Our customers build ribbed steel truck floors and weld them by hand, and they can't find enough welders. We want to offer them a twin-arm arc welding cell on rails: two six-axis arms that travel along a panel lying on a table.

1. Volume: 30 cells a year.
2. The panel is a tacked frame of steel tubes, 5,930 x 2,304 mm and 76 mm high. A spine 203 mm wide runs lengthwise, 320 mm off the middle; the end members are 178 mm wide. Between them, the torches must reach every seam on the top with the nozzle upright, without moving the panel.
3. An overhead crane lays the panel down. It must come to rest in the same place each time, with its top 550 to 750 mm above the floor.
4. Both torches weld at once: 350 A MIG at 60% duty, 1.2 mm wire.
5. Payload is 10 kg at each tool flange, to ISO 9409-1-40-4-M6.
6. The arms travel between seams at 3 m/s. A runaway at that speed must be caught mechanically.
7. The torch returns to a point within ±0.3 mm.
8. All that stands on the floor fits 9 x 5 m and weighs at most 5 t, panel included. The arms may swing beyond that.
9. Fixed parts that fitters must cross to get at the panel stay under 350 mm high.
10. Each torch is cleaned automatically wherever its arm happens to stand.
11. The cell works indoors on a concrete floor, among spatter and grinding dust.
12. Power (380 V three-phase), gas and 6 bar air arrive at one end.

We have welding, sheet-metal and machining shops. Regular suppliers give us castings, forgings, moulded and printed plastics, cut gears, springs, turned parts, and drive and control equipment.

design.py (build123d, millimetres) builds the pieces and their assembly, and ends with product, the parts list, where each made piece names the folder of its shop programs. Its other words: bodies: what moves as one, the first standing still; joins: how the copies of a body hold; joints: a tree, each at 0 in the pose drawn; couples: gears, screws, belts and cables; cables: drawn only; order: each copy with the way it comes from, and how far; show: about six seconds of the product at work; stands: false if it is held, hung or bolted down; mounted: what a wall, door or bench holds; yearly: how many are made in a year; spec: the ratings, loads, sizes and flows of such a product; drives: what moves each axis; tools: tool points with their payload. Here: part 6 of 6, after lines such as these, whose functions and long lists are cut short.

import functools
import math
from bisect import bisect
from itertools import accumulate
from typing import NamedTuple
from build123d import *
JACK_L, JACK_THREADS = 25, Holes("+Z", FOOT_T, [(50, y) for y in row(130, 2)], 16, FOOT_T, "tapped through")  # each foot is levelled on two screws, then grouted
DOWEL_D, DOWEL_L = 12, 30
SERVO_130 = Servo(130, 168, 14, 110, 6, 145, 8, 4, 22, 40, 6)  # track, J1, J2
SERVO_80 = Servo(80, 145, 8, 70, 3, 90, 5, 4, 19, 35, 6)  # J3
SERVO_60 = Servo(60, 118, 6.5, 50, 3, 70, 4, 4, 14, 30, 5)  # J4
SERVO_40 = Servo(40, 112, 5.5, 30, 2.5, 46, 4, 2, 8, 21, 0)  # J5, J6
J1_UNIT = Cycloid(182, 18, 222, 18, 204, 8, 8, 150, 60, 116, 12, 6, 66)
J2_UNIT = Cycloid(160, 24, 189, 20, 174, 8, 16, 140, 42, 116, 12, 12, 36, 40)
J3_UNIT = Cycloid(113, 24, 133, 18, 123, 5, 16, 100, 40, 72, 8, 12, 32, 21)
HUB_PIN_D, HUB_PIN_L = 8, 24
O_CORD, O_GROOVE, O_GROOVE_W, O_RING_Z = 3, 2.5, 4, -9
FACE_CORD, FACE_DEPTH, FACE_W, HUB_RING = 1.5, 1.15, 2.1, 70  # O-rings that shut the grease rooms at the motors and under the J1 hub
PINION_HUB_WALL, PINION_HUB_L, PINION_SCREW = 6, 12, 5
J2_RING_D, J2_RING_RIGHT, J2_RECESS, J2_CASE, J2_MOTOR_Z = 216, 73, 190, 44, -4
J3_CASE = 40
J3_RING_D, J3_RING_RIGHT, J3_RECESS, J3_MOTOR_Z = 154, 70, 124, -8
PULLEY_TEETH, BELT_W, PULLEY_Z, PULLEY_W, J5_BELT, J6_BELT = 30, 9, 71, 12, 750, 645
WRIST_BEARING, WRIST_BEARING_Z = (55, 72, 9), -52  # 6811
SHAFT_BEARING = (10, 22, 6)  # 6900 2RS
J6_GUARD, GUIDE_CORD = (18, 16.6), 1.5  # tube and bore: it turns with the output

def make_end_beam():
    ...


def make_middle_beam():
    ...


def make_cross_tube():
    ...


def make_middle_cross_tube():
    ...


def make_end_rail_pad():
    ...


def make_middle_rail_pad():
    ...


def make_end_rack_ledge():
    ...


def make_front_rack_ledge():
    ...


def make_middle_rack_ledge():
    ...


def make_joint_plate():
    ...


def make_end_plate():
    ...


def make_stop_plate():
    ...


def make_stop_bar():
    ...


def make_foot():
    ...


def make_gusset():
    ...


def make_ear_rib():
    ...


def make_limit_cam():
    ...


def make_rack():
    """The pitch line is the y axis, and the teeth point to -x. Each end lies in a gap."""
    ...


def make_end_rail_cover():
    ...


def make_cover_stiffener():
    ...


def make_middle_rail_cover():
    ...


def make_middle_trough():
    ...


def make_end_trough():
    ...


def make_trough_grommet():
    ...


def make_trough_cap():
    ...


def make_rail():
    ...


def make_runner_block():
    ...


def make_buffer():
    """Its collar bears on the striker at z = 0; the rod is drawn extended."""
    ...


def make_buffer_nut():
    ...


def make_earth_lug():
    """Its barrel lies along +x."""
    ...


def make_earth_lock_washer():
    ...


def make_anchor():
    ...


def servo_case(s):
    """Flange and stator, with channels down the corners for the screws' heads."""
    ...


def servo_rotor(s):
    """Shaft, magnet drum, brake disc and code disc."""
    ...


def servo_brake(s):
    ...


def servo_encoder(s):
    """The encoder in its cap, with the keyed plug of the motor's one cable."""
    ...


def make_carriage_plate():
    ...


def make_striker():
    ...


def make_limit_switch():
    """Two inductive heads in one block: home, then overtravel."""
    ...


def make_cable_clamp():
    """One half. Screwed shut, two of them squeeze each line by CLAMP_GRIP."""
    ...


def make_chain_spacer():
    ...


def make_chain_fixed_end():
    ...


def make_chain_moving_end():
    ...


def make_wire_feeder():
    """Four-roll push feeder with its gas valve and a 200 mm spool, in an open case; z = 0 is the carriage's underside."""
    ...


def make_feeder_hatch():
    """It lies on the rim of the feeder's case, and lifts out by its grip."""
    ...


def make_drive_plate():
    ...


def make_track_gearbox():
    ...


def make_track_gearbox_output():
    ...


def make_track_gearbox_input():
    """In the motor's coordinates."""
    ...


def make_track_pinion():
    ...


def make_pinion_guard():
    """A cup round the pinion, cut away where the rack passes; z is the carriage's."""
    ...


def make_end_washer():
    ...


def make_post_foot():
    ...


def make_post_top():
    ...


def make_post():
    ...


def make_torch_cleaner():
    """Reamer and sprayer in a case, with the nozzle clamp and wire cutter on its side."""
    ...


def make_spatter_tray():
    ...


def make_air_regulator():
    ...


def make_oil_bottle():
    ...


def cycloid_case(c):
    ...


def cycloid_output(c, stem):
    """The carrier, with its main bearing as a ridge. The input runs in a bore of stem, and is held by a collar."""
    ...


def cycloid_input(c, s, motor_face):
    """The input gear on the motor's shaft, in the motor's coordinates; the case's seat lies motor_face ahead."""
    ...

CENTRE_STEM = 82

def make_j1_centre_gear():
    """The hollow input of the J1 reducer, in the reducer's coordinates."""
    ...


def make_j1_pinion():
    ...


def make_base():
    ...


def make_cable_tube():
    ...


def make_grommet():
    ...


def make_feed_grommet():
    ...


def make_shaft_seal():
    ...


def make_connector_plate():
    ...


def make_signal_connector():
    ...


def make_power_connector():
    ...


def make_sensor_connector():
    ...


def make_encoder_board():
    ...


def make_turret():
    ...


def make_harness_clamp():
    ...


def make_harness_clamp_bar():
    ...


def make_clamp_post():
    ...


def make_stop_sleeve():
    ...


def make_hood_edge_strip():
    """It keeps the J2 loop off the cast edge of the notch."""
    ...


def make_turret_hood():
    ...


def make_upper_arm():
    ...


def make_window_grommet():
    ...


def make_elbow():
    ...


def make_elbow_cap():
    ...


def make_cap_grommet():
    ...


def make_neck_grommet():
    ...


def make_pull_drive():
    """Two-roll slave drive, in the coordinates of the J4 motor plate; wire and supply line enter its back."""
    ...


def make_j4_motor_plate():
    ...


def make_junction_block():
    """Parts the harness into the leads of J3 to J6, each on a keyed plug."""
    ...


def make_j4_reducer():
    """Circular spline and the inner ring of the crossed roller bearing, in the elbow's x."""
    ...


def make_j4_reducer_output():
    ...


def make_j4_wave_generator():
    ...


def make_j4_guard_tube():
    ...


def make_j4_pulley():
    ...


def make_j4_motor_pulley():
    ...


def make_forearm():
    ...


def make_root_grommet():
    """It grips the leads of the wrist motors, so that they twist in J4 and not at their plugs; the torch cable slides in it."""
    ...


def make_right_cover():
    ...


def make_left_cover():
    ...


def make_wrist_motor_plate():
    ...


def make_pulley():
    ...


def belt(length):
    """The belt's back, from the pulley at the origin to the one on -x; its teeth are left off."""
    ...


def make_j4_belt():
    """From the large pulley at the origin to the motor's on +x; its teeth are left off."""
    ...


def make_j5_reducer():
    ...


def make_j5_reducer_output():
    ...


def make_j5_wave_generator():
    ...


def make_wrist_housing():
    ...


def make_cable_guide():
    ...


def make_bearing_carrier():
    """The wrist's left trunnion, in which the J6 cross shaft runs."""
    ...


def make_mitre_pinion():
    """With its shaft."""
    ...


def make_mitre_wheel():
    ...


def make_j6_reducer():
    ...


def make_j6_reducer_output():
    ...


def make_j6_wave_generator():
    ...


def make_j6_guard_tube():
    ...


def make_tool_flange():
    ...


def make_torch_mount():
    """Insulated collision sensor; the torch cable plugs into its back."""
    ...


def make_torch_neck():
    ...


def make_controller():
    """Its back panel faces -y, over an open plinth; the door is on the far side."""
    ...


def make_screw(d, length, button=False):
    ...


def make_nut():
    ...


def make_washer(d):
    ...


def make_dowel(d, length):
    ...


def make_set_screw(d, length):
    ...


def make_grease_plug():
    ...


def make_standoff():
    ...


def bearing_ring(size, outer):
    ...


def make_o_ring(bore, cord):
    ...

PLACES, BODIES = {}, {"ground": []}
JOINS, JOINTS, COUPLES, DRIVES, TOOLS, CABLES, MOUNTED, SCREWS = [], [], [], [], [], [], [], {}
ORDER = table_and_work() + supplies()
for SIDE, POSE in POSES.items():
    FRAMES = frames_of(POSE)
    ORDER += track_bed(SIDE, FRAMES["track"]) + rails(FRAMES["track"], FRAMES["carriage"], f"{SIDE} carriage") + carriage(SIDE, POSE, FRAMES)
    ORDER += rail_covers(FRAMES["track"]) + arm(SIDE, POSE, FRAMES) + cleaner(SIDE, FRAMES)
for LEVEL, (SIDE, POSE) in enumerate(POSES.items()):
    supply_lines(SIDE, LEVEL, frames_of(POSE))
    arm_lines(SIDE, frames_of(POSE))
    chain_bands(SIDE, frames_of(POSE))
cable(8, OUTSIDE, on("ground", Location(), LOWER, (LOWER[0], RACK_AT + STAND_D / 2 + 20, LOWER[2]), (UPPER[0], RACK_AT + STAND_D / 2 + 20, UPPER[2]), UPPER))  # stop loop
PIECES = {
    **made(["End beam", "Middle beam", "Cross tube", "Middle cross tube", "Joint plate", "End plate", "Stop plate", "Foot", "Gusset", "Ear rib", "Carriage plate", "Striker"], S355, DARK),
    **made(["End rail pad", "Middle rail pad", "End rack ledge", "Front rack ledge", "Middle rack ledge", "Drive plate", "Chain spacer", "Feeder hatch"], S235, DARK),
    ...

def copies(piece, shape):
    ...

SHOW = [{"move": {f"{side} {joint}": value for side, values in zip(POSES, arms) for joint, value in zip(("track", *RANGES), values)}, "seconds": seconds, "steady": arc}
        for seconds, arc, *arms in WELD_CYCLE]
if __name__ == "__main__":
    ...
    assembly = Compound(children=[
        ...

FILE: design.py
        *copies("Controller", make_controller()),  # Controller
        *copies("Joint plate", make_joint_plate()),  # Joint plate
        *copies("Cross tube", make_cross_tube()),  # Cross tube
        *copies("Middle cross tube", make_middle_cross_tube()),  # Middle cross tube
        *copies("Middle beam", make_middle_beam()),  # Middle beam
        *copies("Middle rail pad", make_middle_rail_pad()),  # Middle rail pad
        *copies("Foot", make_foot()),  # Foot
        *copies("Gusset", make_gusset()),  # Gusset
        *copies("Ear rib", make_ear_rib()),  # Ear rib
        *copies("Middle rack ledge", make_middle_rack_ledge()),  # Middle rack ledge
        *copies("Limit cam", make_limit_cam()),  # Limit cam
        *copies("End plate", make_end_plate()),  # End plate
        *copies("End beam", make_end_beam()),  # End beam
        *copies("End rail pad", make_end_rail_pad()),  # End rail pad
        *copies("End rack ledge", make_end_rack_ledge()),  # End rack ledge
        *copies("Front rack ledge", make_front_rack_ledge()),  # Front rack ledge
        *copies("Nut M12", make_nut()),  # Nut M12
        *copies("Earth lock washer", make_earth_lock_washer()),  # Earth lock washer
        *copies("Earth lug", make_earth_lug()),  # Earth lug
        *copies("Anchor", make_anchor()),  # Anchor
        *copies("Levelling screw", make_set_screw(JACK_THREADS.d, JACK_L)),  # Levelling screw
        *copies("Middle trough", make_middle_trough()),  # Middle trough
        *copies("Trough grommet", make_trough_grommet()),  # Trough grommet
        *copies("Cable clamp", make_cable_clamp()),  # Cable clamp
        *copies("Chain fixed end", make_chain_fixed_end()),  # Chain fixed end
        *copies("Chain moving end", make_chain_moving_end()),  # Chain moving end
        *copies("Chain spacer", make_chain_spacer()),  # Chain spacer
        *copies("End trough", make_end_trough()),  # End trough
        *copies("Trough cap", make_trough_cap()),  # Trough cap
        *copies("Rack", make_rack()),  # Rack
        *copies("Buffer", make_buffer()),  # Buffer
        *copies("Buffer nut", make_buffer_nut()),  # Buffer nut
        *copies("Rail", make_rail()),  # Rail
        *copies("Runner block", make_runner_block()),  # Runner block
        *copies("Carriage plate", make_carriage_plate()),  # Carriage plate
        *copies("Dowel", make_dowel(DOWEL_D, DOWEL_L)),  # Dowel
        *copies("Grommet", make_grommet()),  # Grommet
        *copies("Feed grommet", make_feed_grommet()),  # Feed grommet
        *copies("Drive plate", make_drive_plate()),  # Drive plate
        *copies("Track gearbox", make_track_gearbox()),  # Track gearbox
        *copies("Track gearbox output", make_track_gearbox_output()),  # Track gearbox output
        *copies("Track gearbox input", make_track_gearbox_input()),  # Track gearbox input
        *copies("Track pinion", make_track_pinion()),  # Track pinion
        *copies("Motor 130", servo_case(SERVO_130)),  # Motor 130
        *copies("Rotor 130", servo_rotor(SERVO_130)),  # Rotor 130
        *copies("Brake 130", servo_brake(SERVO_130)),  # Brake 130
        *copies("Encoder 130", servo_encoder(SERVO_130)),  # Encoder 130
        *copies("Striker", make_striker()),  # Striker
        *copies("Limit switch", make_limit_switch()),  # Limit switch
        *copies("Wire feeder", make_wire_feeder()),  # Wire feeder
        *copies("Feeder hatch", make_feeder_hatch()),  # Feeder hatch
        *copies("End washer", make_end_washer()),  # End washer
        *copies("Pinion guard", make_pinion_guard()),  # Pinion guard
        *copies("End rail cover", make_end_rail_cover()),  # End rail cover
        *copies("Cover stiffener", make_cover_stiffener()),  # Cover stiffener
        *copies("Middle rail cover", make_middle_rail_cover()),  # Middle rail cover
        *copies("J1 reducer", cycloid_case(J1_UNIT)),  # J1 reducer
        *copies("J1 reducer output", cycloid_output(J1_UNIT, CENTRE_STEM)),  # J1 reducer output
        *copies("J1 centre gear", make_j1_centre_gear()),  # J1 centre gear
        *copies("J1 O-ring", make_o_ring(J1_UNIT.pilot - 2 * O_GROOVE, O_CORD)),  # J1 O-ring
        *copies("Turret", make_turret()),  # Turret
        *copies("Shaft seal", make_shaft_seal()),  # Shaft seal
        *copies("Base", make_base()),  # Base
        *copies("Cable tube", make_cable_tube()),  # Cable tube
        *copies("Face O-ring 70", make_o_ring(SERVO_80.spigot, FACE_CORD)),  # Face O-ring 70
        *copies("J1 pinion", make_j1_pinion()),  # J1 pinion
        *copies("Pinion set screw", make_set_screw(PINION_SCREW, PINION_HUB_WALL)),  # Pinion set screw
        *copies("Face O-ring 110", make_o_ring(SERVO_130.spigot, FACE_CORD)),  # Face O-ring 110
        *copies("Grease plug", make_grease_plug()),  # Grease plug
        *copies("Harness clamp", make_harness_clamp()),  # Harness clamp
        *copies("Harness clamp bar", make_harness_clamp_bar()),  # Harness clamp bar
        *copies("Clamp post", make_clamp_post()),  # Clamp post
        *copies("Stop sleeve", make_stop_sleeve()),  # Stop sleeve
        *copies("J2 reducer", cycloid_case(J2_UNIT)),  # J2 reducer
        *copies("J2 reducer output", cycloid_output(J2_UNIT, J2_UNIT.bore)),  # J2 reducer output
        *copies("J2 input gear", cycloid_input(J2_UNIT, SERVO_130, J2_CASE - J2_MOTOR_Z)),  # J2 input gear
        *copies("J2 O-ring", make_o_ring(J2_UNIT.pilot - 2 * O_GROOVE, O_CORD)),  # J2 O-ring
        *copies("Turret hood", make_turret_hood()),  # Turret hood
        *copies("Hood edge strip", make_hood_edge_strip()),  # Hood edge strip
        *copies("Upper arm", make_upper_arm()),  # Upper arm
        *copies("Window grommet", make_window_grommet()),  # Window grommet
        *copies("Hub pin", make_dowel(HUB_PIN_D, HUB_PIN_L)),  # Hub pin
        *copies("J3 reducer", cycloid_case(J3_UNIT)),  # J3 reducer
        *copies("J3 reducer output", cycloid_output(J3_UNIT, J3_UNIT.bore)),  # J3 reducer output
        *copies("J3 input gear", cycloid_input(J3_UNIT, SERVO_80, J3_CASE - J3_MOTOR_Z)),  # J3 input gear
        *copies("J3 O-ring", make_o_ring(J3_UNIT.pilot - 2 * O_GROOVE, O_CORD)),  # J3 O-ring
        *copies("Motor 80", servo_case(SERVO_80)),  # Motor 80
        *copies("Rotor 80", servo_rotor(SERVO_80)),  # Rotor 80
        *copies("Brake 80", servo_brake(SERVO_80)),  # Brake 80
        *copies("Encoder 80", servo_encoder(SERVO_80)),  # Encoder 80
        *copies("Elbow", make_elbow()),  # Elbow
        *copies("Neck grommet", make_neck_grommet()),  # Neck grommet
        *copies("J4 reducer", make_j4_reducer()),  # J4 reducer
        *copies("J4 reducer output", make_j4_reducer_output()),  # J4 reducer output
        *copies("J4 wave generator", make_j4_wave_generator()),  # J4 wave generator
        *copies("J4 guard tube", make_j4_guard_tube()),  # J4 guard tube
        *copies("J4 pulley", make_j4_pulley()),  # J4 pulley
        *copies("J4 set screw", make_set_screw(4, 8)),  # J4 set screw
        *copies("Forearm", make_forearm()),  # Forearm
        *copies("Wrist housing", make_wrist_housing()),  # Wrist housing
        *copies("Wrist bearing outer ring", bearing_ring(WRIST_BEARING, True)),  # Wrist bearing outer ring
        *copies("Wrist bearing inner ring", bearing_ring(WRIST_BEARING, False)),  # Wrist bearing inner ring
        *copies("J5 reducer", make_j5_reducer()),  # J5 reducer
        *copies("J5 reducer output", make_j5_reducer_output()),  # J5 reducer output
        *copies("J5 wave generator", make_j5_wave_generator()),  # J5 wave generator
        *copies("J6 reducer", make_j6_reducer()),  # J6 reducer
        *copies("J6 reducer output", make_j6_reducer_output()),  # J6 reducer output
        *copies("J6 wave generator", make_j6_wave_generator()),  # J6 wave generator
        *copies("J6 guard tube", make_j6_guard_tube()),  # J6 guard tube
        *copies("Cable guide", make_cable_guide()),  # Cable guide
        *copies("Guide O-ring", make_o_ring(J6_GUARD[0] - 0.5, GUIDE_CORD)),  # Guide O-ring
        *copies("Bearing carrier", make_bearing_carrier()),  # Bearing carrier
        *copies("Mitre pinion", make_mitre_pinion()),  # Mitre pinion
        *copies("Mitre wheel", make_mitre_wheel()),  # Mitre wheel
        *copies("Shaft bearing outer ring", bearing_ring(SHAFT_BEARING, True)),  # Shaft bearing outer ring
        *copies("Shaft bearing inner ring", bearing_ring(SHAFT_BEARING, False)),  # Shaft bearing inner ring
        *copies("Motor 40", servo_case(SERVO_40)),  # Motor 40
        *copies("Rotor 40", servo_rotor(SERVO_40)),  # Rotor 40
        *copies("Brake 40", servo_brake(SERVO_40)),  # Brake 40
        *copies("Encoder 40", servo_encoder(SERVO_40)),  # Encoder 40
        *copies("Pulley", make_pulley()),  # Pulley
        *copies("Pulley set screw", make_set_screw(3, 8)),  # Pulley set screw
        *copies("Wrist motor plate", make_wrist_motor_plate()),  # Wrist motor plate
        *copies("J5 belt", belt(J5_BELT)),  # J5 belt
        *copies("J6 belt", belt(J6_BELT)),  # J6 belt
        *copies("Root grommet", make_root_grommet()),  # Root grommet
        *copies("Tool flange", make_tool_flange()),  # Tool flange
        *copies("Right cover", make_right_cover()),  # Right cover
        *copies("Left cover", make_left_cover()),  # Left cover
        *copies("Motor 60", servo_case(SERVO_60)),  # Motor 60
        *copies("Rotor 60", servo_rotor(SERVO_60)),  # Rotor 60
        *copies("Brake 60", servo_brake(SERVO_60)),  # Brake 60
        *copies("Encoder 60", servo_encoder(SERVO_60)),  # Encoder 60
        *copies("J4 motor pulley", make_j4_motor_pulley()),  # J4 motor pulley

        *copies("J4 belt", make_j4_belt()),  # J4 belt
        *copies("Pull drive", make_pull_drive()),  # Pull drive
        *copies("J4 motor plate", make_j4_motor_plate()),  # J4 motor plate
        *copies("Junction block", make_junction_block()),  # Junction block
        *copies("Elbow cap", make_elbow_cap()),  # Elbow cap
        *copies("Cap grommet", make_cap_grommet()),  # Cap grommet
        *copies("Connector plate", make_connector_plate()),  # Connector plate
        *copies("Standoff", make_standoff()),  # Standoff
        *copies("Signal connector", make_signal_connector()),  # Signal connector
        *copies("Power connector", make_power_connector()),  # Power connector
        *copies("Sensor connector", make_sensor_connector()),  # Sensor connector
        *copies("Encoder board", make_encoder_board()),  # Encoder board
        *copies("Torch mount", make_torch_mount()),  # Torch mount
        *copies("Torch neck", make_torch_neck()),  # Torch neck
        *copies("Post foot", make_post_foot()),  # Post foot
        *copies("Post", make_post()),  # Post
        *copies("Post top", make_post_top()),  # Post top
        *copies("Torch cleaner", make_torch_cleaner()),  # Torch cleaner
        *copies("Spatter tray", make_spatter_tray()),  # Spatter tray
        *copies("Air regulator", make_air_regulator()),  # Air regulator
        *copies("Oil bottle", make_oil_bottle()),  # Oil bottle
        *copies("Stop plate", make_stop_plate()),  # Stop plate
        *copies("Stop bar", make_stop_bar()),  # Stop bar
        *copies("Washer M8", make_washer(8)),  # Washer M8
        *copies("Washer M10", make_washer(10)),  # Washer M10
        *copies("Washer M12", make_washer(12)),  # Washer M12
        *copies("Screw M3x6", make_screw(3, 6)),  # Screw M3x6
        *copies("Screw M3x10", make_screw(3, 10)),  # Screw M3x10
        *copies("Screw M3x16", make_screw(3, 16)),  # Screw M3x16
        *copies("Screw M3x20", make_screw(3, 20)),  # Screw M3x20
        *copies("Screw M3x30", make_screw(3, 30)),  # Screw M3x30
        *copies("Screw M4x8", make_screw(4, 8)),  # Screw M4x8
        *copies("Screw M4x10", make_screw(4, 10)),  # Screw M4x10
        *copies("Screw M4x12", make_screw(4, 12)),  # Screw M4x12
        *copies("Screw M4x16", make_screw(4, 16)),  # Screw M4x16
        *copies("Screw M4x20", make_screw(4, 20)),  # Screw M4x20
        *copies("Screw M4x25", make_screw(4, 25)),  # Screw M4x25
        *copies("Screw M5x12", make_screw(5, 12)),  # Screw M5x12
        *copies("Screw M5x16", make_screw(5, 16)),  # Screw M5x16
        *copies("Screw M5x20", make_screw(5, 20)),  # Screw M5x20
        *copies("Screw M5x25", make_screw(5, 25)),  # Screw M5x25
        *copies("Screw M5x30", make_screw(5, 30)),  # Screw M5x30
        *copies("Screw M6x20", make_screw(6, 20)),  # Screw M6x20
        *copies("Screw M6x30", make_screw(6, 30)),  # Screw M6x30
        *copies("Screw M6x40", make_screw(6, 40)),  # Screw M6x40
        *copies("Screw M6x45", make_screw(6, 45)),  # Screw M6x45
        *copies("Screw M6x60", make_screw(6, 60)),  # Screw M6x60
        *copies("Screw M6x120", make_screw(6, 120)),  # Screw M6x120
        *copies("Screw M8x20", make_screw(8, 20)),  # Screw M8x20
        *copies("Screw M8x25", make_screw(8, 25)),  # Screw M8x25
        *copies("Screw M8x35", make_screw(8, 35)),  # Screw M8x35
        *copies("Screw M8x45", make_screw(8, 45)),  # Screw M8x45
        *copies("Screw M8x55", make_screw(8, 55)),  # Screw M8x55
        *copies("Screw M10x30", make_screw(10, 30)),  # Screw M10x30
        *copies("Screw M10x35", make_screw(10, 35)),  # Screw M10x35
        *copies("Screw M12x30", make_screw(12, 30)),  # Screw M12x30
        *copies("Screw M12x40", make_screw(12, 40)),  # Screw M12x40
        *copies("Screw M12x45", make_screw(12, 45)),  # Screw M12x45
        *copies("Screw M16x45", make_screw(16, 45)),  # Screw M16x45
        *copies("Button screw M4x8", make_screw(4, 8, True)),  # Button screw M4x8
        *copies("Button screw M4x12", make_screw(4, 12, True)),  # Button screw M4x12
        *copies("Button screw M5x10", make_screw(5, 10, True)),  # Button screw M5x10
        *copies("Button screw M5x12", make_screw(5, 12, True)),  # Button screw M5x12
        *copies("Button screw M6x10", make_screw(6, 10, True)),  # Button screw M6x10
        *copies("Button screw M6x16", make_screw(6, 16, True)),  # Button screw M6x16
    ])

product = {
    "name": "Twin-arm arc welding cell on floor tracks",
    "yearly": 30,
    "pieces": PIECES,
    "bodies": BODIES,
    "joins": JOINS,
    "joints": JOINTS,
    "couples": COUPLES,
    "drives": DRIVES,
    "tools": TOOLS,
    # Each side has its own supply. The installer lays the mains leads, gas to the power source and 6 bar to the air hose, and fences the cell
    # 380 V three-phase, 7 A, behind its own breaker: the controller, whose transformer gives 200 V to seven drivers, and whose 24 V 10 A rail feeds brakes, switches and cleaner.
    # 380 V three-phase, 25 A, behind its own breaker: the power source, which gives 350 A at 31.5 V and 60% duty, and 24 V 6 A for the feeder, its gas valve and the pull drive, by the feeder lead.
    # Welding current: two welding cables of 35 mm2, feeder, supply line and torch cable of 50 mm2 with the pull drive between them, wire, panel, work clamp and work lead.
    # Gas: gas hose, the feeder's valve, supply line, torch cable, nozzle. Wire: spool, feeder, conduit, pull drive, torch cable.
    # Air: air hose, up the post to the regulator, and on to the cleaner, which draws its fluid from the bottle.
    # 24 V 0.2 A from that rail by the signal cable, fused at 0.5 A on the encoder board and stepped down there to 5 V 1 A, or 3.6 V from the board's cell when the controller is off: the arm's absolute encoders.
    # Track motor, 33 A peak, with its brake (1 A) and encoder: driver 7, by the track cable.
    # J1 and J2 (11 A, 33 A peak), J3 (17 A peak), J4 (8 A), J5 and J6 (4 A): drivers 1 to 6, by three power cables, each with 2.5 mm2 for one large motor and 0.5 mm2 for one small, to the base's power socket.
    # Its 46 A poles take J1 to J3, and its 13 A poles J4 to J6 and the brakes. From there J1 and J2 have a hybrid lead each, and the harness runs to the 25 A junction block, with a hybrid lead on to each of J3 to J6.
    # Their brakes, 1 A each at most: the controller's brake outputs, in the same leads. Their encoders: by the signal cable and the encoder board.
    # Home and overtravel switches, and the cleaner: controller inputs and outputs, by their sockets on the base and the signal cable.
    # Collision sensor: two cores in the torch cable, the supply line and the feeder lead, then the control lead from power source to controller.
    # Earth: a core in each motor's lead, one to the power socket's shell, and a lead of its own from the controller to the bed's bolt.
    # Stop buttons, one on each controller's door, and the fence's gate: one two-channel loop through both controllers. It drops the drivers' contactors,
    # so that all brakes close, and takes the arc enable from both power sources.
    "cables": CABLES,
    "order": ORDER,
    "show": SHOW,
    "stands": False,
    "mounted": MOUNTED,
    "spec": {"grams": 4000000, "volts": 380},
}
